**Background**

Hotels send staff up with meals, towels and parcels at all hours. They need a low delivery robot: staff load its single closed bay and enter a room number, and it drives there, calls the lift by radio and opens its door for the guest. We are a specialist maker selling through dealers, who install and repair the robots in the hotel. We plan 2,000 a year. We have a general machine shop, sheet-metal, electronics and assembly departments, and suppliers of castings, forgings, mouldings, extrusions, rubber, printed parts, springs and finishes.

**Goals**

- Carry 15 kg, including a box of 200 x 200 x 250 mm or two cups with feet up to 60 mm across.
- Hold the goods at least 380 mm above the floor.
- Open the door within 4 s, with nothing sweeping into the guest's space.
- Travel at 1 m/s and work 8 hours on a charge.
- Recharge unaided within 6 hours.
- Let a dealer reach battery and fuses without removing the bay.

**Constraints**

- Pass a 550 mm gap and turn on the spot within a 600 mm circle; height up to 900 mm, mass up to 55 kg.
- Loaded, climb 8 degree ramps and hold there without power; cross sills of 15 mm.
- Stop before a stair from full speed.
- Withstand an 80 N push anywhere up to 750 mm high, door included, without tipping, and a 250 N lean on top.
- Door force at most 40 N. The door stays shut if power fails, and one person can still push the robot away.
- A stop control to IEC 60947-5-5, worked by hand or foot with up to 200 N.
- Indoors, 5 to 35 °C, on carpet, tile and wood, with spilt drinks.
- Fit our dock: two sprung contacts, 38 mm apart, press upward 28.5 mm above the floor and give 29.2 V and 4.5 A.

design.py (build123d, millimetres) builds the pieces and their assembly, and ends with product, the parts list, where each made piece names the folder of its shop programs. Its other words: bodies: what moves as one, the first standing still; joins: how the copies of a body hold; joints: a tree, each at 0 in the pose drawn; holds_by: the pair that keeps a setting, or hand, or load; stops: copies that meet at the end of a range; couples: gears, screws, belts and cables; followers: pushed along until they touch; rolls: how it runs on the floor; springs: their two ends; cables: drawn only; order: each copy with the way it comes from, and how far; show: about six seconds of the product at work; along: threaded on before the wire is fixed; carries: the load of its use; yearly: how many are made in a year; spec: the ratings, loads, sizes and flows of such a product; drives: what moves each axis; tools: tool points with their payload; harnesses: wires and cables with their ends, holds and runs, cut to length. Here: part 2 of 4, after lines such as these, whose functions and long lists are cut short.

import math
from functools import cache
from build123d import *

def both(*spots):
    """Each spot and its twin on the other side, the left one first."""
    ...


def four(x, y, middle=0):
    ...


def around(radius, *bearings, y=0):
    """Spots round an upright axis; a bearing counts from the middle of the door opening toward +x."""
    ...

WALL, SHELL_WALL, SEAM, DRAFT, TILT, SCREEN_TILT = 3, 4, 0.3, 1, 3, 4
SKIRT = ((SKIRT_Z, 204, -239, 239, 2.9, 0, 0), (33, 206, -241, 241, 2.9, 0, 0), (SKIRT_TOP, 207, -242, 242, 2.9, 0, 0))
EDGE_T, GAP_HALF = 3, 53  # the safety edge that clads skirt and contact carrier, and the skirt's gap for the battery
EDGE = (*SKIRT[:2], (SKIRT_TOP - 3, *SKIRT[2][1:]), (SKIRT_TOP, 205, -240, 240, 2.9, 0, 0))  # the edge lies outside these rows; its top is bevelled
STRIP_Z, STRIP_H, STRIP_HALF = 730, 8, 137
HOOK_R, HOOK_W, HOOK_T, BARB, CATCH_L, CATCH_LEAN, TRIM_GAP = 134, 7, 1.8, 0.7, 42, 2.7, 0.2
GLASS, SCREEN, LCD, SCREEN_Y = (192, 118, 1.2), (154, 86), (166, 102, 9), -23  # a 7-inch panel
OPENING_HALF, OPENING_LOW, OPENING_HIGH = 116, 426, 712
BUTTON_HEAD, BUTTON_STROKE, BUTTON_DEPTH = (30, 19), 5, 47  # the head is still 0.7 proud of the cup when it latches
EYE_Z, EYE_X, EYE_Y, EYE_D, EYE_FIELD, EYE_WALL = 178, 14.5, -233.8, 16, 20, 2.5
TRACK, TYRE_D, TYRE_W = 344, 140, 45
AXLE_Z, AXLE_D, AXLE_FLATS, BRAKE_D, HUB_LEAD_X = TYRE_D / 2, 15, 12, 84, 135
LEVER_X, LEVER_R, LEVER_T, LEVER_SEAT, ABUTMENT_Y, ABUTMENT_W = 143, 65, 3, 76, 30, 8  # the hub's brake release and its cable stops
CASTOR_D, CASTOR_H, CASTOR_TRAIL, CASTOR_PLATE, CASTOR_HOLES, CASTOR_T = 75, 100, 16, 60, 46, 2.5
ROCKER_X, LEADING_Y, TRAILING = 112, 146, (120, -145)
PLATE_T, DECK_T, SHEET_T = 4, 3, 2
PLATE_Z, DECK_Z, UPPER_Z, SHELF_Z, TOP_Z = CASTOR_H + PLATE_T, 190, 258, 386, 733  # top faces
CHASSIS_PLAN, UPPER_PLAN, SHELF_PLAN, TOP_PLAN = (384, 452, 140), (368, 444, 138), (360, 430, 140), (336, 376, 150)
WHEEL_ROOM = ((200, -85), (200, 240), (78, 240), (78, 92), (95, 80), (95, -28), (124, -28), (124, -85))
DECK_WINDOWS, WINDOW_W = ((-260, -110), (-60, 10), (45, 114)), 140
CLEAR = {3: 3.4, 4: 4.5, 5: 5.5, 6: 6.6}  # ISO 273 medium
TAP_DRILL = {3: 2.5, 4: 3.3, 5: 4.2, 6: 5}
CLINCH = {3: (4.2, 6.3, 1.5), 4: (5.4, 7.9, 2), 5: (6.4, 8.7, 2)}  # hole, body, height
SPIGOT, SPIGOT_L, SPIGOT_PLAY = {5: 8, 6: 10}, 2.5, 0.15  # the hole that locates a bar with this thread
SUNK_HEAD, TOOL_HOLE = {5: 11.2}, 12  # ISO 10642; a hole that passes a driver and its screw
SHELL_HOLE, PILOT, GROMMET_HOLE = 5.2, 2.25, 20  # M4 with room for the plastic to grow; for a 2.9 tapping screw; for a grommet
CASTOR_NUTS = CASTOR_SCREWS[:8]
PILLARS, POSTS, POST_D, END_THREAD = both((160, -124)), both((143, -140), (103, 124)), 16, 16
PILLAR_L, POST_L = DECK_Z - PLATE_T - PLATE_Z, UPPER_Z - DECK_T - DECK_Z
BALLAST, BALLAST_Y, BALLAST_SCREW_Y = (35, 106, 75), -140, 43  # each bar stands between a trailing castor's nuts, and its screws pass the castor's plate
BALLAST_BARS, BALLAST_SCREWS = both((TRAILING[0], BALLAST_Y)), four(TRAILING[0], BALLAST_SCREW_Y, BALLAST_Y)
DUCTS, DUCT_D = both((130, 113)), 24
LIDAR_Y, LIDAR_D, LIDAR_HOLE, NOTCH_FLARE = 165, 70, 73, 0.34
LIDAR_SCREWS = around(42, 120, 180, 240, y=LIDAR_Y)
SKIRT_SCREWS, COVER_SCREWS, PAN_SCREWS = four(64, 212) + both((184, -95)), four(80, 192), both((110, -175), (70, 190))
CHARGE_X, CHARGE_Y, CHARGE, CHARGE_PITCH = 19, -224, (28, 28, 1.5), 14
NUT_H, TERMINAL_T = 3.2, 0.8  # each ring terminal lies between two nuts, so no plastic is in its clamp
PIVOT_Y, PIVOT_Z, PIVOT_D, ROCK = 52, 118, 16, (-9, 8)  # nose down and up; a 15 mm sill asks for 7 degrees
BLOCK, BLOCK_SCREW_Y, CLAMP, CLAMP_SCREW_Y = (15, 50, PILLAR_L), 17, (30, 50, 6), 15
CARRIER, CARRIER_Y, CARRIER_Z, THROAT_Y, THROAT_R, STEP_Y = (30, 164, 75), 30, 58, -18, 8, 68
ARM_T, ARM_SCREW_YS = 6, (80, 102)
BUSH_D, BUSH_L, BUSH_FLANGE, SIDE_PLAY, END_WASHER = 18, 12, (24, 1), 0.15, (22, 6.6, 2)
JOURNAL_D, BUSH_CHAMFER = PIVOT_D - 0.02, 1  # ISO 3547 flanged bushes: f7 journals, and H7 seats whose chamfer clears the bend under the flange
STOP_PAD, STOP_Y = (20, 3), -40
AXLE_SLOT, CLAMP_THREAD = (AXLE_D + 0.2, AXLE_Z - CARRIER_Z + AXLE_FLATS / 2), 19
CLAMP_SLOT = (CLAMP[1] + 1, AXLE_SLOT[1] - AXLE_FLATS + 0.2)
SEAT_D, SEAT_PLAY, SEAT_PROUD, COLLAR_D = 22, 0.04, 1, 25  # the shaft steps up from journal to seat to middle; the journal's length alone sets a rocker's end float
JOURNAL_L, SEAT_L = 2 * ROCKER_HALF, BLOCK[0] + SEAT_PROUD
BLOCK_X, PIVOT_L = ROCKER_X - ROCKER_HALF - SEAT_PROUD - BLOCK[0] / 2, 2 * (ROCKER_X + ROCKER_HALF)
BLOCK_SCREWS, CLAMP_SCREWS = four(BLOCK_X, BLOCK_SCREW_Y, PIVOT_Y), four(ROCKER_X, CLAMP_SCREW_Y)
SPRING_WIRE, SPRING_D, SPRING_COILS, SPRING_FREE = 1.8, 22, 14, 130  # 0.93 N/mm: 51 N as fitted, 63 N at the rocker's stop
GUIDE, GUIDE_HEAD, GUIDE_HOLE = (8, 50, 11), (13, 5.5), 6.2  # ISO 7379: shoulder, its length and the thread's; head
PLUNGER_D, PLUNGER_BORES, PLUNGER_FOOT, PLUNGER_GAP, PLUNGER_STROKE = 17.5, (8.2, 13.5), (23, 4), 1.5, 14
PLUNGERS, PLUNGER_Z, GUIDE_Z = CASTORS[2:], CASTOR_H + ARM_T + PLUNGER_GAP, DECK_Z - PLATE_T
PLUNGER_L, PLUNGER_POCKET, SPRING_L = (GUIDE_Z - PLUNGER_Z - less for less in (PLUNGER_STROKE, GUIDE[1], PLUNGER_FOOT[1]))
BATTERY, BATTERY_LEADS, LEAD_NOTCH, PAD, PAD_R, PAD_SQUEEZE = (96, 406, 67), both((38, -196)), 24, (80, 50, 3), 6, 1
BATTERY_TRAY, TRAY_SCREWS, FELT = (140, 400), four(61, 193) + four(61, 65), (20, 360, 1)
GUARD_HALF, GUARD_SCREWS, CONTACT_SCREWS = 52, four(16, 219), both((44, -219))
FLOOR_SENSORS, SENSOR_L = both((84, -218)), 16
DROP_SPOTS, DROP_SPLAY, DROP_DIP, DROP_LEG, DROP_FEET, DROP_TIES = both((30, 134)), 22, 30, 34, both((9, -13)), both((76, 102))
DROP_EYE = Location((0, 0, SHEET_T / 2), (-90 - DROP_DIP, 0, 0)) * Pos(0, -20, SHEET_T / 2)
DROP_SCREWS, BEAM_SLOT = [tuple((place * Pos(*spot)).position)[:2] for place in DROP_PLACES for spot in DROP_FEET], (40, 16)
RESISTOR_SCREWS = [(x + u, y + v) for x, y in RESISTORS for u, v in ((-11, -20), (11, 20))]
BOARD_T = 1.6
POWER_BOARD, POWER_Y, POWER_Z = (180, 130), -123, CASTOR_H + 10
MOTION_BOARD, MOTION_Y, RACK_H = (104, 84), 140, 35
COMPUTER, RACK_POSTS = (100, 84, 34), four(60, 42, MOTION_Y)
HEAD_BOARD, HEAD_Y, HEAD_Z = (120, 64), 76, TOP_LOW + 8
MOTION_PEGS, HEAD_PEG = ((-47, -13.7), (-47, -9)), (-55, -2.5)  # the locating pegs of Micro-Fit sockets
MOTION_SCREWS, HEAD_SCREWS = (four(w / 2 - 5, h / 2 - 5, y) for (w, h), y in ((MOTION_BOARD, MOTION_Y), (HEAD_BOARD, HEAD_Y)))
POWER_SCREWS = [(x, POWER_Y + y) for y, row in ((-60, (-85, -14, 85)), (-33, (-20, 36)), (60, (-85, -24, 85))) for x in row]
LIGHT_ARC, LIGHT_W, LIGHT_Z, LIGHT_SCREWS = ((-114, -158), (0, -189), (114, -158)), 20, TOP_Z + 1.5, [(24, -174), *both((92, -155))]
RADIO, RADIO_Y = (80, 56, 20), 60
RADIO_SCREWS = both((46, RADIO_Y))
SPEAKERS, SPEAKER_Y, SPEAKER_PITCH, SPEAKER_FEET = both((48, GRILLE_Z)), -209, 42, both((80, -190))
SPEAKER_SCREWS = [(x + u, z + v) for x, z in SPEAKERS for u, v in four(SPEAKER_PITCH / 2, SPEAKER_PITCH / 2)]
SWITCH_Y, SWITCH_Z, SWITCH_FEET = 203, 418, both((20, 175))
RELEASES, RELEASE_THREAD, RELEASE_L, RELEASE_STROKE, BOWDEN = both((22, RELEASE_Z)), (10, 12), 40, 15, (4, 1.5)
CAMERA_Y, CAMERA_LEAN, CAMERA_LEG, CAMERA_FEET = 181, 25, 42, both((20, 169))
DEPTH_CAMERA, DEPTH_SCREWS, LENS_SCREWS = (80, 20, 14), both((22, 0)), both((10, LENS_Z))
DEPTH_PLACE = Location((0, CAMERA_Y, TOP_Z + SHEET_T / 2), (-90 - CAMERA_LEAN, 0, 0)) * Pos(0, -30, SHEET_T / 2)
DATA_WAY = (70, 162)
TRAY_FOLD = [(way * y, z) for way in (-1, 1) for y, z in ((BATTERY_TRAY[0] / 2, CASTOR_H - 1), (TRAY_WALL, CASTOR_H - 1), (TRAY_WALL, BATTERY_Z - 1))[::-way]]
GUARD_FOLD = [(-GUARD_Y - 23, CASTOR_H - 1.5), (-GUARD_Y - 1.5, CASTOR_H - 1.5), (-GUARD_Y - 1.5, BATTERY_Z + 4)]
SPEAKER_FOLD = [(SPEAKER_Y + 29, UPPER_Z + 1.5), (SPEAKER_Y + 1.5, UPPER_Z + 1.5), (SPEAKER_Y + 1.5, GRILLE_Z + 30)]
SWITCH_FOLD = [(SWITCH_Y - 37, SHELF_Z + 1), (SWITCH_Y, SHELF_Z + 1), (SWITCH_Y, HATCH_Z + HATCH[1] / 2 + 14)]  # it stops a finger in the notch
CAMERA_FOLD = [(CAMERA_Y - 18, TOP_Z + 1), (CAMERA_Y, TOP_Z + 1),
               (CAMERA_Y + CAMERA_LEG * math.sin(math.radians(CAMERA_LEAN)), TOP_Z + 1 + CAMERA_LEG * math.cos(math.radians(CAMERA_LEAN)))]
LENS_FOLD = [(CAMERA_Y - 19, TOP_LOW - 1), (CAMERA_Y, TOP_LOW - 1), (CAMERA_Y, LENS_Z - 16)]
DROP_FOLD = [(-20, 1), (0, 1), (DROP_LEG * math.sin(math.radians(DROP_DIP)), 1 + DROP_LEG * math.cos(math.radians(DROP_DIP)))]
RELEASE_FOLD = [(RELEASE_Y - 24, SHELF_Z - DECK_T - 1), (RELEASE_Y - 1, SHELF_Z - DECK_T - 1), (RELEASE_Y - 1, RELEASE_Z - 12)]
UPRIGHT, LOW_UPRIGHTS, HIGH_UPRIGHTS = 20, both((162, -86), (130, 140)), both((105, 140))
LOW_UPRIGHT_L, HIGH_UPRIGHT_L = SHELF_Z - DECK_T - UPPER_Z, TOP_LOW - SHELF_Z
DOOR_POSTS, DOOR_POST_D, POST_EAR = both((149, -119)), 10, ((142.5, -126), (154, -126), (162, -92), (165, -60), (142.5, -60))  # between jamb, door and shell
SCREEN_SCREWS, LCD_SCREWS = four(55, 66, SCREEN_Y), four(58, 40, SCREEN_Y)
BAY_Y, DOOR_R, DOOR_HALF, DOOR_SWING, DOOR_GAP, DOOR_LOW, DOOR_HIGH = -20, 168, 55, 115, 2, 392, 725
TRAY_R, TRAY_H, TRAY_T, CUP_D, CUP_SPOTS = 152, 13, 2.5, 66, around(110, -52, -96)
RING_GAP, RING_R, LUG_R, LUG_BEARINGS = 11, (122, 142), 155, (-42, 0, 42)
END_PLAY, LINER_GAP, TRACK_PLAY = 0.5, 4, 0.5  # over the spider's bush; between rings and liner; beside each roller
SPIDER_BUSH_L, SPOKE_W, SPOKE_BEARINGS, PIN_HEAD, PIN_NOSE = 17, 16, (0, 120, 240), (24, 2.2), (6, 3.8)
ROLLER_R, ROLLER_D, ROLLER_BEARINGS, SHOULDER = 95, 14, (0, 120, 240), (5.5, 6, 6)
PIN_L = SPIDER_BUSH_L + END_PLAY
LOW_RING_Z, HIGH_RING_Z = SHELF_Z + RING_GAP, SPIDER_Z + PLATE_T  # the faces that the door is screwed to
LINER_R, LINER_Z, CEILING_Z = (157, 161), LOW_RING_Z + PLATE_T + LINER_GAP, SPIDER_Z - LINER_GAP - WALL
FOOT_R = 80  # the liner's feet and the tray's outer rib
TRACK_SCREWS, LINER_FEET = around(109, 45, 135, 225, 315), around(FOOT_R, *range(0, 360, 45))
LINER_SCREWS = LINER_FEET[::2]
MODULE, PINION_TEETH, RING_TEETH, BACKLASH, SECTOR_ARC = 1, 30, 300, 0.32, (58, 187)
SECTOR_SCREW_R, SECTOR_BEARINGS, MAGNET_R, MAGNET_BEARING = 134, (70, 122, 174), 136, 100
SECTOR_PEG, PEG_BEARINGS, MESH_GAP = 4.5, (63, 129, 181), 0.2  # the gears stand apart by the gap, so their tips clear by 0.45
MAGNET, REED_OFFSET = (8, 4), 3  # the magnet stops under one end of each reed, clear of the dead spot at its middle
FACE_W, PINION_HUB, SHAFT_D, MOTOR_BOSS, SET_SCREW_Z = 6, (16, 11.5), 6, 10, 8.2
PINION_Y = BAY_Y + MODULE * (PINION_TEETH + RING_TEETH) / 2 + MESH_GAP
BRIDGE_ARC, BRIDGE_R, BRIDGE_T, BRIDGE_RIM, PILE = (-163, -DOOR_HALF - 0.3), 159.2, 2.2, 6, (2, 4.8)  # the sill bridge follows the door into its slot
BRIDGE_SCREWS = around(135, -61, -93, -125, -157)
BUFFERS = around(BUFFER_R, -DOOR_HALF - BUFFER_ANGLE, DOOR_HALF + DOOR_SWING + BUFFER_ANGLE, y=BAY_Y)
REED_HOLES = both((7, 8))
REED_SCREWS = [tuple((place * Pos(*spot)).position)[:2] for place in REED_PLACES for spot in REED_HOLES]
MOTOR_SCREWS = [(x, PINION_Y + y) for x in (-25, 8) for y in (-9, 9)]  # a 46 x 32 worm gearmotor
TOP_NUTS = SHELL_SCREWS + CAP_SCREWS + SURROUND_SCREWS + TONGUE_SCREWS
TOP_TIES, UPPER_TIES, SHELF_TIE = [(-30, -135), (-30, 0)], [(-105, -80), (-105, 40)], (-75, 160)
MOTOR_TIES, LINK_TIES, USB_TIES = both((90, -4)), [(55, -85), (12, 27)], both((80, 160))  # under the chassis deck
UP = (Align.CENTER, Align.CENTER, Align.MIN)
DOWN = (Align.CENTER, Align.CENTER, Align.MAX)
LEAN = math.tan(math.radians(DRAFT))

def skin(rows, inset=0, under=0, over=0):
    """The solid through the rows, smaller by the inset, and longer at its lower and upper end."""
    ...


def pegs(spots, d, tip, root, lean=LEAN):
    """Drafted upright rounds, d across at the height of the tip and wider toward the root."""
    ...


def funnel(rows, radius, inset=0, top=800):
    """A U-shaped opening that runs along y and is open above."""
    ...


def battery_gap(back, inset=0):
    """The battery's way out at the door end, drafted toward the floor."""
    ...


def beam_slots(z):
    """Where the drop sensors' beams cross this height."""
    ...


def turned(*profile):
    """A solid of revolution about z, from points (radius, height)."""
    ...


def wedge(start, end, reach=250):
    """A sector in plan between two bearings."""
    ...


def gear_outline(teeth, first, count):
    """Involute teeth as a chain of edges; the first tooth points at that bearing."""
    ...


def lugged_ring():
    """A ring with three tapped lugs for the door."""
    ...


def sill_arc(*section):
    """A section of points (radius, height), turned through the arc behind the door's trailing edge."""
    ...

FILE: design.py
def make_sill_bridge():
    """With the door open it fills the slot between liner and surround, and sheds spills outward; its flange lies under the carrier ring."""
    heel, foot, top, rim = RING_R[0] + 2, LOW_RING_Z - WALL, OPENING_LOW, OPENING_LOW - BRIDGE_RIM
    with BuildPart() as bridge:
        add(sill_arc((heel, foot), (BRIDGE_R + BRIDGE_T - 0.4, foot), (BRIDGE_R + BRIDGE_T, top - BRIDGE_T), (DOOR_R - BRIDGE_T, top - BRIDGE_T), (DOOR_R - BRIDGE_T + 0.2, rim),
                     (DOOR_R, rim), (DOOR_R - 0.06, top - 0.4), (BRIDGE_R, top + 0.4), (BRIDGE_R - 0.4, LOW_RING_Z), (heel + 0.1, LOW_RING_Z)))
        add(pegs(BRIDGE_SCREWS, SHELL_HOLE, foot - 1, LOW_RING_Z + 1), mode=Mode.SUBTRACT)
    return bridge.part


def make_door_spider():
    with BuildPart() as spider:
        with BuildSketch():
            add(lugged_ring())
            Circle(BUSH_D)
            for bearing in SPOKE_BEARINGS:
                with Locations(*around(sum(RING_R) / 4, bearing)):
                    Rectangle(SPOKE_W, sum(RING_R) / 2, rotation=bearing)
            Circle(BUSH_D / 2, mode=Mode.SUBTRACT)  # H7 for the bush
            with Locations(*around(SECTOR_SCREW_R, *SECTOR_BEARINGS)):
                Circle(4 / 2, mode=Mode.SUBTRACT)
            for bearing in PEG_BEARINGS:  # the slots hold the sector's radius, and let its length grow
                with Locations(*around(SECTOR_SCREW_R, bearing)):
                    SlotCenterToCenter(1.5, SECTOR_PEG, rotation=bearing, mode=Mode.SUBTRACT)
        extrude(amount=PLATE_T)
        chamfer(spider.edges().group_by(Axis.Z)[0].sort_by_distance((0, 0, 0))[0], BUSH_CHAMFER)
    return spider.part


def make_door_pin():
    """Hangs from the top plate: its head carries the spider, and its nose steadies the bay ceiling."""
    (head, head_t), (nose, nose_l) = PIN_HEAD, PIN_NOSE
    with BuildPart() as pin:
        Cylinder((SPIGOT[6] - SPIGOT_PLAY) / 2, SPIGOT_L, align=UP)
        Cylinder(JOURNAL_D / 2, PIN_L, align=DOWN)
        chamfer([pin.edges().sort_by(Axis.Z)[-1], pin.edges().filter_by_position(Axis.Z, 0, 0).sort_by(SortBy.RADIUS)[-1]], 0.5)
        with Locations((0, 0, -PIN_L)):
            Cylinder(head / 2, head_t, align=DOWN)
            Cylinder(nose / 2, head_t + nose_l, align=DOWN)
        chamfer(pin.edges().sort_by(Axis.Z)[0], 1)
        with Locations((0, 0, SPIGOT_L)):
            Cylinder(6 / 2, END_THREAD, align=DOWN, mode=Mode.SUBTRACT)
            Cylinder(TAP_DRILL[6] / 2, END_THREAD + 2, align=DOWN, mode=Mode.SUBTRACT)
    return pin.part


def make_door_track():
    inner, outer, rail = ROLLER_R - ROLLER_D / 2 - 2, ROLLER_R + ROLLER_D / 2 + TRACK_PLAY, RING_GAP - 2
    with BuildPart() as track:  # the rollers' flanges run on the outer wall alone
        add(turned((inner - 2.4, 0), (outer + 2.7, 0), (outer + 2.5, rail), (outer + 0.5, rail), (outer + 0.1, rail - 0.6), (outer, 2), (inner, 2),
                   (inner - 0.15, rail - 1), (inner - 2.2, rail - 1)))
        add(pegs(TRACK_SCREWS, 6, rail - 1, 0))
        for x, y in TRACK_SCREWS:
            with Locations(Location((x * 0.97, y * 0.97, 0), math.degrees(math.atan2(y, x)))):
                Box(5, 4, WALL, align=UP)
        add(pegs(TRACK_SCREWS, PILOT, rail, -1, LEAN / 2), mode=Mode.SUBTRACT)
    return track.part


def make_door_roller():
    bore, tread, hub = SHOULDER[0] / 2 + 0.1, ROLLER_D / 2, SHOULDER[1] - 0.2
    with BuildPart() as roller:
        add(turned((bore, 0), (tread + 3.5, 0), (tread + 3.5, 2), (tread, 2), (tread - 0.1, 7), (tread - 0.9, 8), (4.9, 8), (4.8, hub), (bore + 0.05, hub)))
        add(turned((4.3, -1), (5.7, -1), (5.5, 3.6), (4.5, 3.6)), mode=Mode.SUBTRACT)
    return roller.part


def magnet_pocket():
    """The door spider closes it from below."""
    return pegs(around(MAGNET_R, MAGNET_BEARING), MAGNET[0] + 0.2, MAGNET[1] + 0.2, -1)


def make_door_sector():
    step, rim = 360 / RING_TEETH, MODULE * RING_TEETH / 2 - 4
    first = 180 + step / 2 - step * round((180 - SECTOR_ARC[0]) / step)
    teeth = gear_outline(RING_TEETH, first, round((SECTOR_ARC[1] - SECTOR_ARC[0]) / step))
    with BuildPart() as sector:
        with BuildSketch():
            add(Face(Wire([*teeth, Edge.make_line(teeth[-1] @ 1, (0, 0)), Edge.make_line((0, 0), teeth[0] @ 0)])))
            Circle(RING_R[0] + 4, mode=Mode.SUBTRACT)
        extrude(amount=FACE_W)
        add(pegs([(0, 0)], 2 * rim, WALL, 7), mode=Mode.SUBTRACT)
        add(pegs(around(MAGNET_R, MAGNET_BEARING), MAGNET[0] + 4.5, FACE_W, 1))
        with Locations(*around(SECTOR_SCREW_R, *PEG_BEARINGS)):
            Cylinder((SECTOR_PEG - SPIGOT_PLAY) / 2, SPIGOT_L, align=DOWN)
        chamfer(sector.edges().group_by(Axis.Z)[0], 0.5)
        add(pegs(around(SECTOR_SCREW_R, *SECTOR_BEARINGS), SHELL_HOLE, -1, 4), mode=Mode.SUBTRACT)
        add(magnet_pocket(), mode=Mode.SUBTRACT)
    return sector.part


def make_door_pinion():
    teeth = gear_outline(PINION_TEETH, 0, PINION_TEETH)
    with BuildPart() as pinion:
        with BuildSketch():
            add(Face(Wire([*teeth, Edge.make_line(teeth[-1] @ 1, teeth[0] @ 0)])))
        extrude(amount=FACE_W)
        Cylinder(PINION_HUB[0] / 2, PINION_HUB[1], align=UP)
        with Locations((0, 0, PINION_HUB[1])):
            CounterSinkHole(SHAFT_D / 2, SHAFT_D / 2 + 0.4, PINION_HUB[1], 90)  # H7 on the gearmotor's shaft
        with Locations(Plane((0, 0, SET_SCREW_Z), z_dir=(1, 0, 0))):
            Cylinder(3 / 2, PINION_HUB[0] / 2, align=UP, mode=Mode.SUBTRACT)  # the set screw bears on the shaft's flat
    return pinion.part


def liner_mouth():
    half = OPENING_HALF + 3
    return funnel(((-200, half + 2, half + 2, OPENING_LOW), (-80, half, half, OPENING_LOW + 2)), 20)


def liner_room():
    (low, high), floor = LINER_R, LINER_Z + WALL
    return turned((0, floor), (low - WALL - 1, floor), (low - WALL, floor + 1), (high - WALL, CEILING_Z), (0, CEILING_Z))


def liner_outside():
    low, high = LINER_R
    with BuildPart() as liner:
        add(turned((0, LINER_Z), (low - 2.5, LINER_Z), (low, LINER_Z + 2.5), (high, CEILING_Z), (0, CEILING_Z)))
        add(pegs(LINER_FEET, 6, SHELF_Z, LINER_Z + 1) + pegs([(0, 0)], 4.4, SHELF_Z, LINER_Z + 1))
        add(pegs(LINER_FEET, PILOT - 0.1, LINER_Z - 1, SHELF_Z - 1, LEAN / 2), mode=Mode.SUBTRACT)
    return liner.part


def make_bay_liner():
    with BuildPart() as liner:
        add(liner_outside())
        add(liner_room(), mode=Mode.SUBTRACT)
        add(liner_mouth(), mode=Mode.SUBTRACT)
    return liner.part


def make_bay_ceiling():
    edge, spigot, hole = LINER_R[1], LINER_R[1] - WALL - 0.5, PIN_NOSE[0] / 2 + SEAM
    with BuildPart() as ceiling:
        add(turned((hole, 0), (spigot - 1.8, 0), (spigot - 1.7, -3), (spigot - 0.4, -3), (spigot, 0), (edge, 0), (edge - 0.05, WALL), (hole + 1, WALL), (hole, WALL - 1)))
    return ceiling.part


def make_floor_tray():
    under = TRAY_H - TRAY_T
    with BuildPart() as tray:
        add(turned((0, under), (TRAY_R - TRAY_T - 0.4, under), (TRAY_R - TRAY_T, 0), (TRAY_R, 0), (TRAY_R - 0.4, TRAY_H - 1), (TRAY_R - 1.4, TRAY_H), (0, TRAY_H)))
        for radius in (35, FOOT_R):  # ribs that stand on the liner's floor
            add(turned((radius - 0.55, 0), (radius + 0.55, 0), (radius + 0.75, under + 1), (radius - 0.75, under + 1)))
        add(pegs(CUP_SPOTS, CUP_D + 2 * TRAY_T - 4, 0, under + 1, 0.18))
        add(pegs(CUP_SPOTS, CUP_D - 3, TRAY_T, TRAY_H + 1, 0.18), mode=Mode.SUBTRACT)
    return tray.part


# ================================================================ frame
def folded(line, thickness, half):
    """Sheet bent along x through the middle line, with an inside radius of one thickness."""
    points = [Vector(0, y, z) for y, z in line]
    ways = [(b - a).normalized() for a, b in zip(points, points[1:])]
    sides, corners = [], []
    for side in (1, -1):
        row = []
        for point, a, b in zip(points, ways[:1] + ways, ways + ways[-1:]):
            row.append(point + Vector(1, 0, 0).cross(a + b) * (side * thickness / 2 / (1 + a.dot(b))))
            if abs(a.cross(b).X) > 0.01:
                corners.append((row[-1], thickness * (1 if a.cross(b).X * side > 0 else 2)))
        sides += row[::side]
    face = Face(Wire.make_polygon(sides))
    for corner, radius in corners:
        face = face.fillet_2d(radius, face.vertices().sort_by_distance(corner)[:1])
    return Solid.extrude(face.translate((-half, 0, 0)), (2 * half, 0, 0))


def holes(*groups):
    """Upright through holes; each group is a diameter and its spots."""
    return [Solid.make_cylinder(d / 2, 900, Plane((x, y, -50))) for d, spots in groups for x, y in spots]


def cross_holes(*groups):
    """Through holes along y; each group is a diameter and its spots (x, z)."""
    return [Solid.make_cylinder(d / 2, 600, Plane((x, -300, z), z_dir=(0, 1, 0))) for d, spots in groups for x, z in spots]


def in_bay(spots):
    return [(x, y + BAY_Y) for x, y in spots]


def wheel_room(side):
    """Room for the hub wheel and its rocker; the tongue that is left ends the rocker's swing."""
    with BuildSketch() as room:
        Polygon(*[(side * x, y) for x, y in WHEEL_ROOM[::side]], align=None)
        fillet(vertices(), 2)
    return room.sketch


def make_base_plate():
    with BuildPart() as plate:
        with BuildSketch():
            RectangleRounded(*CHASSIS_PLAN)
            for side in (-1, 1):
                add(wheel_room(side), mode=Mode.SUBTRACT)
            for width, spots in ((LEAD_NOTCH, BATTERY_LEADS), (10, FLOOR_SENSORS)):  # notches for leads, open to the door end
                with Locations(*[(x, y - 22) for x, y in spots]):
                    RectangleRounded(width, 60, 4, mode=Mode.SUBTRACT)
        extrude(amount=-PLATE_T)
        add(holes((CLINCH[5][0], CASTOR_NUTS), (CLINCH[3][0], POWER_SCREWS), (4, SKIRT_SCREWS + RACK_POSTS + TRAY_SCREWS), (3, RESISTOR_SCREWS),
                  (SPIGOT[6], PILLARS), (CLEAR[6], BLOCK_SCREWS + BALLAST_SCREWS), (CLEAR[4], GUARD_SCREWS)), mode=Mode.SUBTRACT)
    return plate.part


def make_chassis_deck():
    with BuildPart() as deck:
        with BuildSketch():
            RectangleRounded(*CHASSIS_PLAN)
            for front, back in DECK_WINDOWS:  # a hand reaches the plugs here
                with Locations((0, (front + back) / 2)):
                    RectangleRounded(WINDOW_W, back - front, 15, mode=Mode.SUBTRACT)
            with Locations(*MOTOR_TIES):
                add(tie_slots(), rotation=90, mode=Mode.SUBTRACT)
            with Locations(*LINK_TIES, *USB_TIES):
                add(tie_slots(), mode=Mode.SUBTRACT)
        extrude(amount=-PLATE_T)
        add(holes((SPIGOT[6], PILLARS + POSTS), (CLEAR[6], BLOCK_SCREWS), (4, COVER_SCREWS + LIDAR_SCREWS), (GROMMET_HOLE, DUCTS), (GUIDE_HOLE, PLUNGERS)), mode=Mode.SUBTRACT)
    return deck.part


def make_upper_deck():
    with BuildPart() as deck:
        with BuildSketch():
            RectangleRounded(*UPPER_PLAN)
            with Locations(*UPPER_TIES):
                add(tie_slots(), mode=Mode.SUBTRACT)
            with Locations(*DROP_TIES):
                add(tie_slots(), rotation=90, mode=Mode.SUBTRACT)
            add(beam_slots(UPPER_Z - DECK_T / 2), mode=Mode.SUBTRACT)
        extrude(amount=-DECK_T)
        add(holes((SPIGOT[6], POSTS), (CLEAR[6], LOW_UPRIGHTS), (CLEAR[3] + 0.4, PAN_SCREWS), (3, SPEAKER_FEET + RADIO_SCREWS + DROP_SCREWS),
                  (DUCT_D + 4, DUCTS)), mode=Mode.SUBTRACT)
    return deck.part


def make_bay_shelf():
    with BuildPart() as shelf:
        with BuildSketch():
            RectangleRounded(*SHELF_PLAN)
            with Locations(SHELF_TIE):
                add(tie_slots(), rotation=90, mode=Mode.SUBTRACT)
        extrude(amount=-DECK_T)
        add(holes((CLEAR[6], LOW_UPRIGHTS + HIGH_UPRIGHTS), (CLEAR[3], in_bay(TRACK_SCREWS + LINER_SCREWS)), (CLINCH[4][0], BUFFERS), (CLEAR[4], SWITCH_FEET),
                  (SPIGOT[5], DOOR_POSTS), (GROMMET_HOLE, DUCTS), (8, [(0, BAY_Y)]), (TOOL_HOLE, around(LUG_R, *LUG_BEARINGS, y=BAY_Y))), mode=Mode.SUBTRACT)
    return shelf.part


def post_ear(side):
    with BuildSketch() as ear:
        Polygon(*[(side * x, y) for x, y in POST_EAR[::side]], align=None)
        fillet(vertices().group_by(Axis.Y)[0], 3)
    return ear.sketch


def make_top_plate():
    with BuildPart() as plate:
        with BuildSketch():
            RectangleRounded(*TOP_PLAN)
            with Locations(*both((STRIP_HALF + 24, -150))):
                RectangleRounded(50, 80, 2, mode=Mode.SUBTRACT)  # room for the jambs
            for side in (-1, 1):
                add(post_ear(side))
            with Locations(*TOP_TIES):
                add(tie_slots(), mode=Mode.SUBTRACT)
        extrude(amount=-DECK_T)
        add(holes((SPIGOT[5], DOOR_POSTS), (SPIGOT[6], [(0, BAY_Y)]), (MOTOR_BOSS + SPIGOT_PLAY, [(0, PINION_Y)]),
                  (TOOL_HOLE, around(LUG_R, *LUG_BEARINGS, y=BAY_Y)), (TOOL_HOLE + 1, LOW_UPRIGHTS)), mode=Mode.SUBTRACT)
        add(holes((CLEAR[6], HIGH_UPRIGHTS), (CLEAR[3], MOTOR_SCREWS), (CLEAR[4], CAMERA_FEET),
                  (CLINCH[4][0], TOP_NUTS), (CLINCH[3][0], LIGHT_SCREWS + REED_SCREWS + HEAD_SCREWS), (GROMMET_HOLE, [DUCTS[0], DATA_WAY])), mode=Mode.SUBTRACT)
    return plate.part


def tie_slots():
    """Two slots that leave a bridge for a cable tie."""
    with BuildSketch() as slots:
        with Locations(*both((4, 0))):
            SlotOverall(8, 3, rotation=90)
    return slots.sketch


def make_battery_guard():
    """One closes each end of the tray."""
    with BuildPart() as guard:
        add(folded(GUARD_FOLD, DECK_T, GUARD_HALF))
        add(holes((4, GUARD_SCREWS[:2] + CONTACT_SCREWS)), mode=Mode.SUBTRACT)
    return guard.part


def make_battery_tray():
    """A tunnel that makes a box beam of the base plate. Drawn with its bends along x; it hangs turned by a quarter."""
    with BuildPart() as tray:
        add(folded(TRAY_FOLD, SHEET_T, BATTERY_TRAY[1] / 2))
        add(holes((CLEAR[4] + 0.3, [(y, -x) for x, y in TRAY_SCREWS])), mode=Mode.SUBTRACT)
    return tray.part


def make_battery_pad():
    with BuildPart() as pad:
        with BuildSketch():
            RectangleRounded(*PAD[:2], PAD_R)
        extrude(amount=PAD[2])
    return pad.part


def make_board_shelf():
    with BuildPart() as shelf:
        with BuildSketch():
            with Locations((0, MOTION_Y)):
                RectangleRounded(136, 100, 8)
        extrude(amount=SHEET_T)
        add(holes((CLEAR[4], RACK_POSTS), (CLINCH[3][0], MOTION_SCREWS)), mode=Mode.SUBTRACT)
    return shelf.part


def make_speaker_bracket():
    with BuildPart() as bracket:
        add(folded(SPEAKER_FOLD, DECK_T, 88))
        add(holes((CLEAR[3], SPEAKER_FEET)) + cross_holes((48, SPEAKERS), (3, SPEAKER_SCREWS)), mode=Mode.SUBTRACT)
    return bracket.part


def make_switch_bracket():
    with BuildPart() as bracket:
        add(folded(SWITCH_FOLD, SHEET_T, 28))
        add(holes((CLEAR[4], SWITCH_FEET)), mode=Mode.SUBTRACT)
        with Locations((0, SWITCH_Y, SWITCH_Z)):
            Box(19.2, 6, 12.9, mode=Mode.SUBTRACT)  # cut-out of a 21 x 15 rocker switch
    return bracket.part


def make_release_bracket():
    with BuildPart() as bracket:
        add(folded(RELEASE_FOLD, SHEET_T, 36))
        add(holes((CLINCH[4][0], SWITCH_FEET)) + cross_holes((RELEASE_THREAD[0] + 0.3, RELEASES)), mode=Mode.SUBTRACT)
    return bracket.part


def make_sensor_bracket():
    with BuildPart() as bracket:
        add(folded(DROP_FOLD, SHEET_T, 15))
        add(holes((CLEAR[3], DROP_FEET)), mode=Mode.SUBTRACT)
        with Locations(DROP_EYE):
            Cylinder(EYE_D / 2, 8, mode=Mode.SUBTRACT)
    return bracket.part


def make_camera_bracket():
    with BuildPart() as bracket:
        add(folded(CAMERA_FOLD, SHEET_T, 28))
        add(holes((CLEAR[4], CAMERA_FEET)), mode=Mode.SUBTRACT)
        with Locations(*[DEPTH_PLACE * Pos(*spot) for spot in DEPTH_SCREWS]):
            Cylinder(CLEAR[3] / 2, 8, mode=Mode.SUBTRACT)
    return bracket.part


def make_lens_bracket():
    with BuildPart() as bracket:
        add(folded(LENS_FOLD, SHEET_T, 28))
        add(holes((CLINCH[4][0], CAMERA_FEET)) + cross_holes((CLEAR[3], LENS_SCREWS)), mode=Mode.SUBTRACT)
    return bracket.part


def make_screen_bracket():
    with BuildPart() as bracket:
        with BuildSketch():
            with Locations((0, SCREEN_Y)):
                RectangleRounded(130, 144, 6)
                RectangleRounded(102, 76, 3, mode=Mode.SUBTRACT)
        extrude(amount=-SHEET_T)
        add(holes((CLEAR[3], SCREEN_SCREWS + LCD_SCREWS)), mode=Mode.SUBTRACT)
    return bracket.part


def tapped_bar(d, length, thread):
    """The length lies between the shoulders; a spigot at each end stands in its plate."""
    with BuildPart() as bar:
        Cylinder(d / 2, length, align=UP)
        chamfer(bar.edges().filter_by(GeomType.CIRCLE), 0.3)
        with Locations((0, 0, length / 2)):
            Cylinder((SPIGOT[thread] - SPIGOT_PLAY) / 2, length + 2 * SPIGOT_L)
        rims = bar.edges().sort_by(Axis.Z)
        chamfer([rims[0], rims[-1]], 0.5)
        with Locations((0, 0, -SPIGOT_L), (0, 0, length + SPIGOT_L)):
            Cylinder(thread / 2, 2 * END_THREAD, mode=Mode.SUBTRACT)
            Cylinder(TAP_DRILL[thread] / 2, 2 * END_THREAD + 4, mode=Mode.SUBTRACT)
    return bar.part


def make_pillar():
    return tapped_bar(POST_D, PILLAR_L, 6)


def make_ballast_bar():
    """Keeps an empty robot from tipping over its leading castors."""
    with BuildPart() as bar:
        Box(*BALLAST, align=UP)
        with Locations((0, -BALLAST_SCREW_Y, 0), (0, BALLAST_SCREW_Y, 0)):
            Cylinder(6 / 2, 2 * END_THREAD, mode=Mode.SUBTRACT)
            Cylinder(TAP_DRILL[6] / 2, 2 * END_THREAD + 4, mode=Mode.SUBTRACT)
    return bar.part


def make_slot_post():
    return tapped_bar(POST_D, POST_L, 6)


def make_door_post():
    return tapped_bar(DOOR_POST_D, HIGH_UPRIGHT_L, 5)


def upright_section():
    """A 20 x 20 section with a 6 mm T-slot in each side."""
    edge = UPRIGHT / 2
    side = [(edge, 1 - edge), (edge, -3), (edge - 1.8, -3), (edge - 1.8, -5.5), (edge - 3, -5.5), (4.4, -2.9)]
    side += [(x, -y) for x, y in side[::-1]]
    return [(x * c - y * s, x * s + y * c) for c, s in ((1, 0), (0, 1), (-1, 0), (0, -1)) for x, y in side]


def upright(length):
    with BuildPart() as bar:
        with BuildSketch():
            Polygon(*upright_section(), align=None)
            Circle(5 / 2, mode=Mode.SUBTRACT)
        extrude(amount=length)
        with Locations((0, 0, 0), (0, 0, length)):
            Cylinder(6 / 2, 2 * END_THREAD, mode=Mode.SUBTRACT)
    return bar.part


def make_lower_upright():
    return upright(LOW_UPRIGHT_L)


def make_upper_upright():
    return upright(HIGH_UPRIGHT_L)


# ================================================================ suspension
def make_pivot_shaft():
    """Each rocker runs between a shoulder and the washer on the shaft's end; the thick middle lies between the mounting blocks."""
    with BuildPart() as shaft:
        for d, short in ((COLLAR_D, JOURNAL_L + SEAT_L), (SEAT_D - SEAT_PLAY, JOURNAL_L), (JOURNAL_D, 0)):
            with Locations((0, 0, PIVOT_L / 2)):
                Cylinder(d / 2, PIVOT_L - 2 * short)
            rims = shaft.edges().sort_by(Axis.Z)
            chamfer([rims[0], rims[-1]], 0.3 if d == COLLAR_D else 0.5)
        with Locations((0, 0, 0), (0, 0, PIVOT_L)):
            Cylinder(6 / 2, 2 * END_THREAD, mode=Mode.SUBTRACT)
            Cylinder(TAP_DRILL[6] / 2, 2 * END_THREAD + 4, mode=Mode.SUBTRACT)
    return shaft.part

def make_spring_plunger():
    """Slides on the guide screw, whose head holds it against the spring; its foot meets the castor arm."""
    (foot, foot_t), (bore, pocket) = PLUNGER_FOOT, PLUNGER_BORES
    with BuildPart() as plunger:
        add(turned((0, 0), (foot / 2 - 3, 0), (foot / 2, 1), (foot / 2, foot_t), (0, foot_t)))
        Cylinder(PLUNGER_D / 2, PLUNGER_L, align=UP)
        chamfer(plunger.edges().sort_by(Axis.Z)[-1], 1.5)
        Cylinder(bore / 2, PLUNGER_L, align=UP, mode=Mode.SUBTRACT)
        Cylinder(pocket / 2, PLUNGER_POCKET, align=UP, mode=Mode.SUBTRACT)
    return plunger.part


def make_rocker_spring():
    return tube(SPRING_D, SPRING_D - 2 * SPRING_WIRE, SPRING_L)


def make_mounting_block():
    """Holds the pivot shaft, and stands as a pillar between base plate and deck."""
    with BuildPart() as mount:
        Box(*BLOCK, align=UP)
        with Locations(Plane((BLOCK[0] / 2, 0, PIVOT_Z - PLATE_Z), z_dir=(1, 0, 0))):
            CounterSinkHole(SEAT_D / 2, SEAT_D / 2 + 0.5, BLOCK[0], 90)  # H7; the shaft leaves play for retaining compound
        with Locations(*[(0, way * BLOCK_SCREW_Y, z) for way in (-1, 1) for z in (0, BLOCK[2])]):
            Cylinder(6 / 2, 2 * END_THREAD, mode=Mode.SUBTRACT)
            Cylinder(TAP_DRILL[6] / 2, 2 * END_THREAD + 4, mode=Mode.SUBTRACT)
    return mount.part


def carrier_mouth(inset=0):
    """The mouth round the base plate's tongue, as (y, z); each jaw lies flat on its pad at one end of the swing."""
    def jaw(y, angle, face):
        return y, PIVOT_Z + (face - PIVOT_Z - (y - PIVOT_Y) * math.sin(math.radians(angle))) / math.cos(math.radians(angle))

    ys, low, high = (CARRIER_Y - CARRIER[1] / 2 - 10, THROAT_Y - inset), CASTOR_H - STOP_PAD[1] + inset, PLATE_Z + STOP_PAD[1] - inset
    with BuildSketch() as mouth:
        Polygon(*[jaw(y, ROCK[0], low) for y in ys], *[jaw(y, ROCK[1], high) for y in ys[::-1]], align=None)
        fillet(vertices().group_by(Axis.X)[-1], THROAT_R - inset)
    return mouth.sketch


def make_wheel_carrier():
    seat = CASTOR_H + ARM_T
    with BuildPart() as carrier:
        with Locations((0, CARRIER_Y, CARRIER_Z)):
            Box(*CARRIER, align=UP)
        with Locations((0, PIVOT_Y, PIVOT_Z)):
            Cylinder(BUSH_D / 2, 40, rotation=(0, 90, 0), mode=Mode.SUBTRACT)  # H7 for the bushes
        chamfer(carrier.edges().filter_by(GeomType.CIRCLE), BUSH_CHAMFER)
        with BuildSketch(Plane.YZ):
            add(carrier_mouth())
            with Locations((STEP_Y, seat)):
                Rectangle(60, 60, align=(Align.MIN, Align.MAX))  # the step for the castor arm
        extrude(amount=20, both=True, mode=Mode.SUBTRACT)
        with Locations((0, 0, CARRIER_Z)):
            Box(40, *CLAMP_SLOT, align=UP, mode=Mode.SUBTRACT)  # the clamp bears on the axle before it seats
            Box(40, *AXLE_SLOT, align=UP, mode=Mode.SUBTRACT)
        for size, depth, z, ys in ((5, CLAMP_THREAD, CARRIER_Z, (-CLAMP_SCREW_Y, CLAMP_SCREW_Y)), (6, END_THREAD, seat, ARM_SCREW_YS)):
            with Locations(*[(0, y, z) for y in ys]):
                Cylinder(size / 2, depth, align=UP, mode=Mode.SUBTRACT)
                Cylinder(TAP_DRILL[size] / 2, depth + 2, align=UP, mode=Mode.SUBTRACT)
    return carrier.part


def make_castor_arm():
    neck, half = CARRIER[0] / 2, CASTOR_PLATE / 2 + 1
    side = [(neck, STEP_Y + 1), (neck, ARM_SCREW_YS[0] + 8), (half, LEADING_Y - half), (half, LEADING_Y + half)]
    with BuildPart() as arm:
        with BuildSketch():
            Polygon(*side, *[(-x, y) for x, y in side[::-1]], align=None)
            fillet(vertices(), 6)
        extrude(amount=ARM_T)
        add(holes((CLEAR[6], [(0, y) for y in ARM_SCREW_YS]), (5, four(CASTOR_HOLES / 2, CASTOR_HOLES / 2, LEADING_Y))), mode=Mode.SUBTRACT)
    return arm.part


def make_axle_clamp():
    with BuildPart() as clamp:
        with BuildSketch():
            RectangleRounded(*CLAMP[:2], 3)
        extrude(amount=-CLAMP[2])
        with Locations((0, -CLAMP_SCREW_Y), (0, CLAMP_SCREW_Y)):
            CounterSinkHole(CLEAR[5] / 2, SUNK_HEAD[5] / 2, CLAMP[2], 90)  # tightened to 3 N m
    return clamp.part


def tube(outer, bore, length):
    with BuildPart() as part:
        with BuildSketch():
            Circle(outer / 2)
            Circle(bore / 2, mode=Mode.SUBTRACT)
        extrude(amount=length)
    return part.part


def make_rocker_pad():
    with BuildPart() as pad:
        Cylinder(STOP_PAD[0] / 2, STOP_PAD[1], align=UP)
    return pad.part


# ================================================================ electrics
def make_charging_strip():
    with BuildPart() as strip:
        with BuildSketch():
            RectangleRounded(*CHARGE[:2], 6)
            with GridLocations(0, CHARGE_PITCH, 1, 2):
                Circle(4 / 2, mode=Mode.SUBTRACT)
        extrude(amount=CHARGE[2])
    return strip.part


def bare_board(size, middle, screws, *peg_holes):
    with BuildPart() as board:
        with BuildSketch():
            RectangleRounded(*size, 3)
        extrude(amount=BOARD_T)
        add(holes((CLEAR[3], [(x, y - middle) for x, y in screws]), (3, peg_holes)), mode=Mode.SUBTRACT)
    return board.part


def make_power_board():
    return bare_board(POWER_BOARD, POWER_Y, POWER_SCREWS)


def make_motion_board():
    return bare_board(MOTION_BOARD, MOTION_Y, MOTION_SCREWS, *MOTION_PEGS)


def make_head_board():
    return bare_board(HEAD_BOARD, HEAD_Y, HEAD_SCREWS, HEAD_PEG)


def make_light_board():
    with BuildPart() as board:
        with BuildSketch():
            with BuildLine():
                front = ThreePointArc(*LIGHT_ARC)
                back = ThreePointArc(*[(x, y + LIGHT_W) for x, y in LIGHT_ARC[::-1]])
                Line(front @ 1, back @ 0)
                Line(back @ 1, front @ 0)
            make_face()
        extrude(amount=BOARD_T)
        add(holes((CLEAR[3], LIGHT_SCREWS)), mode=Mode.SUBTRACT)
    return board.part


# ================================================================ bought units
def make_hub_stator():
    """Axle, wound stack, the driver with its encoder, and the spring brake, whose inside is left out; +z points inboard and +x up."""
    shoulder = TRACK / 2 - ROCKER_X - CARRIER[0] / 2
    axle, brake, end = AXLE_D / 2, TYRE_W / 2 + 0.5, shoulder + CARRIER[0] - 1
    with BuildPart() as stator:
        add(turned((0, -21), (axle, -21), (axle, -8), (27, -8), (27, -16), (52, -16), (52, 16), (30, 16), (30, 3), (axle, 3), (axle, 8), (28, 8), (28, 9.6), (axle, 9.6),
                   (axle, brake), (BRAKE_D / 2, brake), (BRAKE_D / 2, shoulder), (axle, shoulder), (axle, end - 0.5), (axle - 0.5, end), (0, end)))
        with PolarLocations(45, 27):
            Box(16, 1.5, 34, mode=Mode.SUBTRACT)
        with Locations((-AXLE_FLATS, 0, shoulder), (AXLE_FLATS, 0, shoulder)):
            Box(AXLE_FLATS, 20, end, align=UP, mode=Mode.SUBTRACT)
        lever = TRACK / 2 - LEVER_X
        for way in (-1, 1):  # a cable stop for either hand
            with Locations((LEVER_R + 6, way * ABUTMENT_Y, lever)):
                Box(50, ABUTMENT_W, 9, align=(Align.MAX, Align.CENTER, Align.CENTER))
            with Locations(Plane((LEVER_R, way * ABUTMENT_Y, lever), z_dir=(0, way, 0))):
                Cylinder(BOWDEN[0] / 2 + 0.2, ABUTMENT_W, align=UP, mode=Mode.SUBTRACT)
                Cylinder(BOWDEN[1], 2 * ABUTMENT_W, mode=Mode.SUBTRACT)
        with Locations((0, 0, lever - LEVER_T / 2 - 0.05)):
            add(tube(BRAKE_D + 0.4, LEVER_SEAT, LEVER_T + 0.1), mode=Mode.SUBTRACT)
    return stator.part


def make_hub_lever():
    """Turned either way, its ring runs up ramps and lifts the brake; the brake's springs bring it back."""
    with BuildPart() as lever:
        with BuildSketch():
            Circle(BRAKE_D / 2)
            Rectangle(LEVER_R + 6, 12, align=(Align.MIN, Align.CENTER))
            Circle(LEVER_SEAT / 2 + 0.05, mode=Mode.SUBTRACT)
        extrude(amount=LEVER_T / 2, both=True)
    return lever.part


def make_release_guide():
    d, length = RELEASE_THREAD
    with BuildPart() as guide:
        with BuildSketch():
            RegularPolygon(14 / 2, 6, major_radius=False)
        extrude(amount=3)
        Cylinder(d / 2, length, align=DOWN)
        Cylinder(4, RELEASE_L, align=DOWN)
        Cylinder(2.55, 2 * RELEASE_L, mode=Mode.SUBTRACT)
    return guide.part


def make_release_knob():
    """Pulled and given a quarter turn, it stays out."""
    with BuildPart() as knob:
        add(turned((0, 5 - RELEASE_L), (2.5, 5 - RELEASE_L), (2.5, 3), (4.5, 3), (4.5, 10), (10, 12), (10, 15.5), (8.5, 17), (0, 17)))
    return knob.part


def make_release_nut():
    with BuildPart() as nut:
        with BuildSketch():
            RegularPolygon(14 / 2, 6, major_radius=False)
            Circle(RELEASE_THREAD[0] / 2, mode=Mode.SUBTRACT)
        extrude(amount=4)
    return nut.part


def make_hub_rotor():
    side = TYRE_W / 2
    return turned((0, -side), (60, -side), (60, side), (8, side), (8, 21), (16, 21), (16, 12), (20, 12), (24, 18), (52.6, 18),
                  (52.6, -18), (24, -18), (20, -12), (16, -12), (16, -21), (9, -21), (9, -21.5), (0, -21.5))


def make_hub_tyre():
    with BuildPart() as tyre:
        Cylinder(TYRE_D / 2, TYRE_W)
        fillet(tyre.edges().filter_by(GeomType.CIRCLE), 7)
        Cylinder(60, TYRE_W, mode=Mode.SUBTRACT)
    return tyre.part


def make_castor_plate():
    with BuildPart() as plate:
        with BuildSketch():
            RectangleRounded(CASTOR_PLATE, CASTOR_PLATE, 6)
            with GridLocations(CASTOR_HOLES, CASTOR_HOLES, 2, 2):
                Circle(6.2 / 2, mode=Mode.SUBTRACT)
        extrude(amount=-CASTOR_T)
        add(turned((0, -1), (22, -1), (22, -8), (5, -8), (5, -13.2), (9, -13.2), (9, -16), (0, -16)))  # ball race and king pin
    return plate.part


def make_castor_fork():
    axle = CASTOR_D / 2 - CASTOR_H
    with BuildPart() as fork:
        add(turned((5.1, -8), (23, -8), (23, -13), (5.1, -13)))
        with BuildSketch(Plane.YZ.offset(13), Plane.YZ.offset(-15.5)):
            Polygon((-16, -12), (-CASTOR_TRAIL - 8, axle), (-CASTOR_TRAIL - 4, axle - 8), (-CASTOR_TRAIL + 7, axle - 6), (16, -12), align=None)
        extrude(amount=2.5)
        with Locations((0, -CASTOR_TRAIL, axle)):
            Cylinder(4, 35, rotation=(0, 90, 0))
    return fork.part


def make_castor_wheel():
    with BuildPart() as wheel:
        Cylinder(CASTOR_D / 2, 22)
        fillet(wheel.edges().filter_by(GeomType.CIRCLE), 6)
        Cylinder(9, 25.6)
        Cylinder(4.05, 30, mode=Mode.SUBTRACT)
    return wheel.part


def make_battery():
    with BuildPart() as battery:
        Box(*BATTERY, align=UP)
        fillet(battery.edges().filter_by(Axis.Y), 3)
        with Locations((0, 14 - BATTERY[1] / 2, 0)):
            Box(60, 16, 24, mode=Mode.SUBTRACT)
        with Locations((0, -BATTERY[1] / 2, 22)):
            Box(60, 44, 20, mode=Mode.SUBTRACT)  # fingers go in here and hook down to pull it out
    return battery.part


def make_battery_felt():
    """Drawn as fitted: the pack presses the 1.5 mm felt to 1."""
    with BuildPart() as felt:
        Box(*FELT, align=UP)
    return felt.part


def make_braking_resistor():
    with BuildPart() as resistor:
        Box(29, 50, 2.5, align=UP)
        Box(15, 50, 15, align=UP)
        add(holes((CLEAR[3], [(-11, -20), (11, 20)])), mode=Mode.SUBTRACT)
    return resistor.part


def make_computer():
    with BuildPart() as computer:
        with Locations((0, MOTION_Y)):
            Box(134, 96, SHEET_T, align=UP)
            Box(*COMPUTER, align=UP)
        with Locations((0, MOTION_Y, COMPUTER[2])):
            with GridLocations(0, 8, 1, 10):
                Box(COMPUTER[0], 5, 14, mode=Mode.SUBTRACT)  # cooling fins
        add(holes((CLEAR[4], RACK_POSTS)), mode=Mode.SUBTRACT)
    return computer.part


def make_lidar():
    with BuildPart() as lidar:
        add(turned((0, 0), (48, 0), (48, 3), (LIDAR_D / 2, 3), (LIDAR_D / 2, 29), (30, 31), (29, 47), (0, 48)))
        add(holes((CLEAR[4], [(x, y - LIDAR_Y) for x, y in LIDAR_SCREWS])), mode=Mode.SUBTRACT)
    return lidar.part


def make_radio_module():
    with BuildPart() as radio:
        Box(RADIO[0] + 24, 20, 3, align=UP)
        Box(*RADIO, align=UP)
        with Locations((-28, -18), (0, -18), (28, -18)):
            Cylinder(4.5, 95, align=UP)  # aerials
        add(holes((CLEAR[3], [(x, 0) for x, _ in RADIO_SCREWS])), mode=Mode.SUBTRACT)
    return radio.part


def make_speaker():
    with BuildPart() as speaker:
        with BuildSketch():
            RectangleRounded(52, 52, 5)
            with GridLocations(SPEAKER_PITCH, SPEAKER_PITCH, 2, 2):
                Circle(CLEAR[3] / 2, mode=Mode.SUBTRACT)
        extrude(amount=2)
        add(turned((0, 0), (23.5, 0), (14, -18), (20, -18), (20, -32), (0, -32)))
        add(turned((0, 3), (23, 3), (7, -9), (0, -6)), mode=Mode.SUBTRACT)
    return speaker.part


def make_main_switch():
    with BuildPart() as switch:
        Box(21, 15, 2, align=UP)
        Box(16.6, 10, 7, rotation=(0, 10, 0))
        Box(19, 12.7, 11, align=DOWN)
        with Locations(*both((3.5, 0))):
            Box(0.8, 4.8, 17.1, align=DOWN)
        with Locations((0, 0, -SHEET_T - 0.05)):
            Box(20.2, 6, 2, align=DOWN)  # panel clips
    return switch.part


def make_depth_camera():
    with BuildPart() as camera:
        with BuildSketch():
            RectangleRounded(*DEPTH_CAMERA[:2], 5)
        extrude(amount=DEPTH_CAMERA[2])
        with Locations(*[(x, 0, DEPTH_CAMERA[2]) for x in (-26, 0, 26)]):
            Cylinder(5, 2, mode=Mode.SUBTRACT)
        with Locations(*DEPTH_SCREWS):
            Cylinder(3 / 2, 6, align=UP, mode=Mode.SUBTRACT)
    return camera.part


def make_wide_camera():
    with BuildPart() as camera:
        Box(30, 30, 16, align=UP)
        add(turned((0, 16), (14, 16), (14, 29), (9, 29.5), (8, 28.5), (5, 30.5), (0, 31.2)))
        with Locations(*[(x, 0) for x, _ in LENS_SCREWS]):
            Cylinder(3 / 2, 6, align=UP, mode=Mode.SUBTRACT)
    return camera.part


def sleeved_sensor(wall):
    """A sensor in a rubber sleeve, whose lip springs out behind the wall."""
    neck = EYE_D / 2
    return turned((0, -SENSOR_L), (neck - 1, -SENSOR_L), (neck - 0.3, -wall - 2.9), (neck + BARB, -wall - 0.5), (neck + BARB, -wall), (neck, -wall), (neck, 0), (neck + 1, 0),
                  (neck + 0.6, 1.2), (neck - 2, 1.2), (neck - 2.5, 0.4), (0, 0.8))


def flanged_bush(length):
    """Its flange stands on z = 0, and it hangs in its bore."""
    bore, (flange, thick) = PIVOT_D / 2 + 0.01, BUSH_FLANGE
    return turned((bore, thick - length), (BUSH_D / 2 - 0.3, thick - length), (BUSH_D / 2, thick - length + 0.6), (BUSH_D / 2, 0), (flange / 2, 0), (flange / 2, thick), (bore, thick))


def make_safety_edge():
    with BuildPart() as edge:
        add(skin(EDGE, -EDGE_T))
        add([skin(SKIRT, 0, 1, 1), battery_gap(0)], mode=Mode.SUBTRACT)
    return edge.part


def make_short_edge():
    """Carries the safety edge on across the contact carrier, which touches first in reverse."""
    with BuildPart() as edge:
        add(skin(EDGE, -EDGE_T))
        add(skin(SKIRT, 0, 1, 1), mode=Mode.SUBTRACT)
        add(battery_gap(0, SEAM), mode=Mode.INTERSECT)
    return edge.part


def make_stop_body():
    with BuildPart() as body:
        add(turned((0, -13), (11, -13), (11, 0), (14.75, 0), (14.75, 10), (13.75, 11), (9.15, 11), (9.15, 5.2), (0, 5.2)))
    return body.part


def make_stop_head():
    with BuildPart() as head:
        with Locations((0, 0, 20)):
            Cylinder(BUTTON_HEAD[0] / 2, BUTTON_HEAD[1], align=UP)
        fillet(head.edges().group_by(Axis.Z)[-1], 4)
        with Locations((0, 0, 10.2)):
            Cylinder(9, 12, align=UP)
    return head.part


def make_stop_contacts():
    with BuildPart() as contacts:
        with Locations((0, 0, -13)):
            Box(29.5, 29.5, 6, align=DOWN)
            with GridLocations(0, 10, 1, 2):
                Box(38, 9.7, BUTTON_DEPTH - 13, align=DOWN)
    return contacts.part


def make_door_gearmotor():
    with BuildPart() as motor:
        with Locations((-8.5, 0)):
            Box(46, 32, 25, align=UP)
        fillet(motor.edges().filter_by(Axis.Z), 3)
        with Locations((-51.5, 0, 12.5)):
            Cylinder(24.4 / 2, 40, rotation=(0, 90, 0))  # motor and encoder
        Cylinder(5, 0.8, align=DOWN)
        Cylinder(3.05, 48, mode=Mode.SUBTRACT)
        with Locations(*[(x, y - PINION_Y) for x, y in MOTOR_SCREWS]):
            Cylinder(3 / 2, 5, align=UP, mode=Mode.SUBTRACT)
    return motor.part


def make_gearmotor_shaft():
    with BuildPart() as shaft:
        add(turned((0, -14), (2.6, -14), (SHAFT_D / 2 - 0.01, -13.6), (SHAFT_D / 2 - 0.01, 24), (0, 24)))
        with Locations((5.5, 0, -3)):
            Box(6, 6, 11, align=DOWN, mode=Mode.SUBTRACT)
    return shaft.part


def make_brush_strip():
    """Drawn as fitted: the door presses the 3 mm pile to 2."""
    with BuildPart() as strip:
        with BuildSketch(Plane.XY.offset(OPENING_LOW + 20)):
            Circle(DOOR_R + DOOR_GAP)
            Circle(DOOR_R, mode=Mode.SUBTRACT)
            add(wedge(-0.8, 0.8), mode=Mode.INTERSECT)
        extrude(amount=OPENING_HIGH - OPENING_LOW - 20)
    return strip.part


def sill_brush(radius):
    """The same pile on a flank of the sill bridge, drawn as pressed."""
    (thick, wide), top = PILE, OPENING_LOW - 0.6
    return sill_arc((radius, top - wide), (radius + thick, top - wide), (radius + thick, top), (radius, top))


def make_door_switch():
    with BuildPart() as switch:
        Box(24, 7, 6, align=UP)
        with Locations((0, 7)):
            Box(24, 10, 2.5, align=UP)
        add(holes((CLEAR[3], REED_HOLES)), mode=Mode.SUBTRACT)
    return switch.part


def make_screen_glass():
    with BuildPart() as glass:
        Box(*GLASS, align=DOWN)
        Box(*SCREEN, 5, mode=Mode.SUBTRACT)
    return glass.part


def make_screen_display():
    with BuildPart() as display:
        Box(*SCREEN, GLASS[2], align=DOWN)
        with Locations((0, 0, -GLASS[2])):
            Box(*LCD, align=DOWN)
        with Locations(*[(x, y - SCREEN_Y, -GLASS[2] - LCD[2]) for x, y in LCD_SCREWS]):
            Cylinder(3 / 2, 5, align=UP, mode=Mode.SUBTRACT)
    return display.part


def make_screen_computer():
    with BuildPart() as computer:
        Box(96, 70, 5, align=DOWN)
        Box(50, 40, 10, align=DOWN)
        with Locations((38, 0)):
            Box(16, 20, 11, align=DOWN)  # socket
    return computer.part


# ================================================================ standard parts
@cache
def button_screw(d, length):
    """ISO 7380."""
    head, high, key = {3: (5.7, 1.65, 2), 4: (7.6, 2.2, 2.5), 5: (9.5, 2.75, 3), 6: (10.5, 3.3, 4)}[d]
    with BuildPart() as screw:
        add(turned((0, -length), (d * 0.39, -length), (d / 2, d * 0.12 - length), (d / 2, 0), (head / 2, 0), (head / 2, high * 0.15), (head * 0.42, high * 0.55), (d * 0.42, high), (0, high)))
        with BuildSketch(Plane.XY.offset(high)):
            RegularPolygon(key / 2, 6, major_radius=False)
        extrude(amount=-high * 0.6, mode=Mode.SUBTRACT)
    return screw.part


@cache
def flanged_screw(d, length):
    """ISO 7380-2."""
    flange, thick = {5: (11.8, 1), 6: (13.6, 1.2)}[d]
    with BuildPart() as screw:
        add(button_screw(d, length))
        Cylinder(flange / 2, thick, align=UP)
    return screw.part


@cache
def sunk_screw(d, length):
    """ISO 10642."""
    head = SUNK_HEAD[d] / 2
    with BuildPart() as screw:
        add(turned((0, -length), (d * 0.4, -length), (d / 2, d * 0.1 - length), (d / 2, d / 2 - head), (head, 0), (0, 0)))
        with BuildSketch():
            RegularPolygon((d + 1) / 4, 6, major_radius=False)
        extrude(amount=-d * 0.4, mode=Mode.SUBTRACT)
    return screw.part


def make_set_screw():
    """ISO 4026 M3 x 5."""
    with BuildPart() as screw:
        add(turned((0, -5), (1.15, -5), (1.5, -4.65), (1.5, 0), (0, 0)))
        with BuildSketch():
            RegularPolygon(1.5 / 2, 6, major_radius=False)
        extrude(amount=-2, mode=Mode.SUBTRACT)
    return screw.part


def make_tapping_screw():
    """2.9 x 9.5 with a pan head."""
    with BuildPart() as screw:
        add(turned((0, -9.5), (0.3, -9.5), (1.45, -7.2), (1.45, 0), (2.75, 0), (2.75, 1.4), (1.8, 2.4), (0, 2.4)))
        with Locations(Pos(0, 0, 2.4), Pos(0, 0, 2.4) * Rot(0, 0, 90)):
            Box(3, 0.7, 2.6, mode=Mode.SUBTRACT)
    return screw.part


def make_shoulder_screw():
    """DIN 923 M4 x 6."""
    d, length, thread = SHOULDER
    with BuildPart() as screw:
        add(turned((0, -thread), (1.6, -thread), (2, 0.4 - thread), (2, 0), (d / 2, 0), (d / 2, length), (8.5 / 2, length), (8.5 / 2, length + 2.4), (0, length + 2.4)))
        with Locations((0, 0, length + 2.4)):
            Box(10, 1.2, 1.2, align=DOWN, mode=Mode.SUBTRACT)
    return screw.part


def make_guide_screw():
    """ISO 7379 8 x 50, M6."""
    (d, length, thread), (head, high) = GUIDE, GUIDE_HEAD
    with BuildPart() as screw:
        add(turned((0, -thread), (2.4, -thread), (3, 0.6 - thread), (3, 0), (d / 2, 0), (d / 2, length), (head / 2, length), (head / 2, length + high), (0, length + high)))
        with BuildSketch(Plane.XY.offset(length + high)):
            RegularPolygon(4 / 2, 6, major_radius=False)
        extrude(amount=-3.3, mode=Mode.SUBTRACT)
    return screw.part


def make_guide_nut():
    """ISO 4032 M6."""
    with BuildPart() as nut:
        with BuildSketch():
            RegularPolygon(10 / 2, 6, major_radius=False)
            Circle(6 / 2, mode=Mode.SUBTRACT)
        extrude(amount=5.2)
    return nut.part


def clinch_nut(d):
    shank, body, high = CLINCH[d]
    return turned((d / 2, -0.9), (shank / 2, -0.9), (shank / 2, 0), (body / 2, 0), (body / 2, high), (d / 2, high))


def make_terminal_nut():
    """ISO 4032 M4."""
    with BuildPart() as nut:
        with BuildSketch():
            RegularPolygon(7 / 2, 6, major_radius=False)
            Circle(4 / 2, mode=Mode.SUBTRACT)
        extrude(amount=NUT_H)
    return nut.part


def make_strip_nut():
    """ISO 10511 M4."""
    with BuildPart() as nut:
        add(make_terminal_nut())
        add(turned((2, NUT_H), (3.3, NUT_H), (3.3, 4.4), (2.8, 5), (2, 5)))
    return nut.part


def hex_standoff(height):
    with BuildPart() as standoff:
        with BuildSketch():
            RegularPolygon(7 / 2, 6, major_radius=False)
        extrude(amount=height)
        Cylinder(4 / 2, 6, align=DOWN)
        with Locations((0, 0, height)):
            Cylinder(4 / 2, 9, align=DOWN, mode=Mode.SUBTRACT)
    return standoff.part


@cache
def grommet(panel):
    """Stands on the panel's upper face."""
    hole = GROMMET_HOLE / 2
    return turned((7.5, 1), (8.5, 2), (hole + 1.5, 2), (hole + 2.5, 0), (hole, 0), (hole, -panel), (hole + 1.2, -panel), (hole, -panel - 2), (7.5, -panel - 2))


def make_shelf_plug():
    """Its head stands on the panel's face."""
    hole = TOOL_HOLE / 2
    return turned((0, 1.5), (hole + 1.5, 1.5), (hole + 2.5, 0), (hole, 0), (hole, -DECK_T), (hole + 0.8, -DECK_T), (hole - 0.5, -DECK_T - 2), (hole - 2, -DECK_T - 2), (hole - 2, 0), (0, 0))
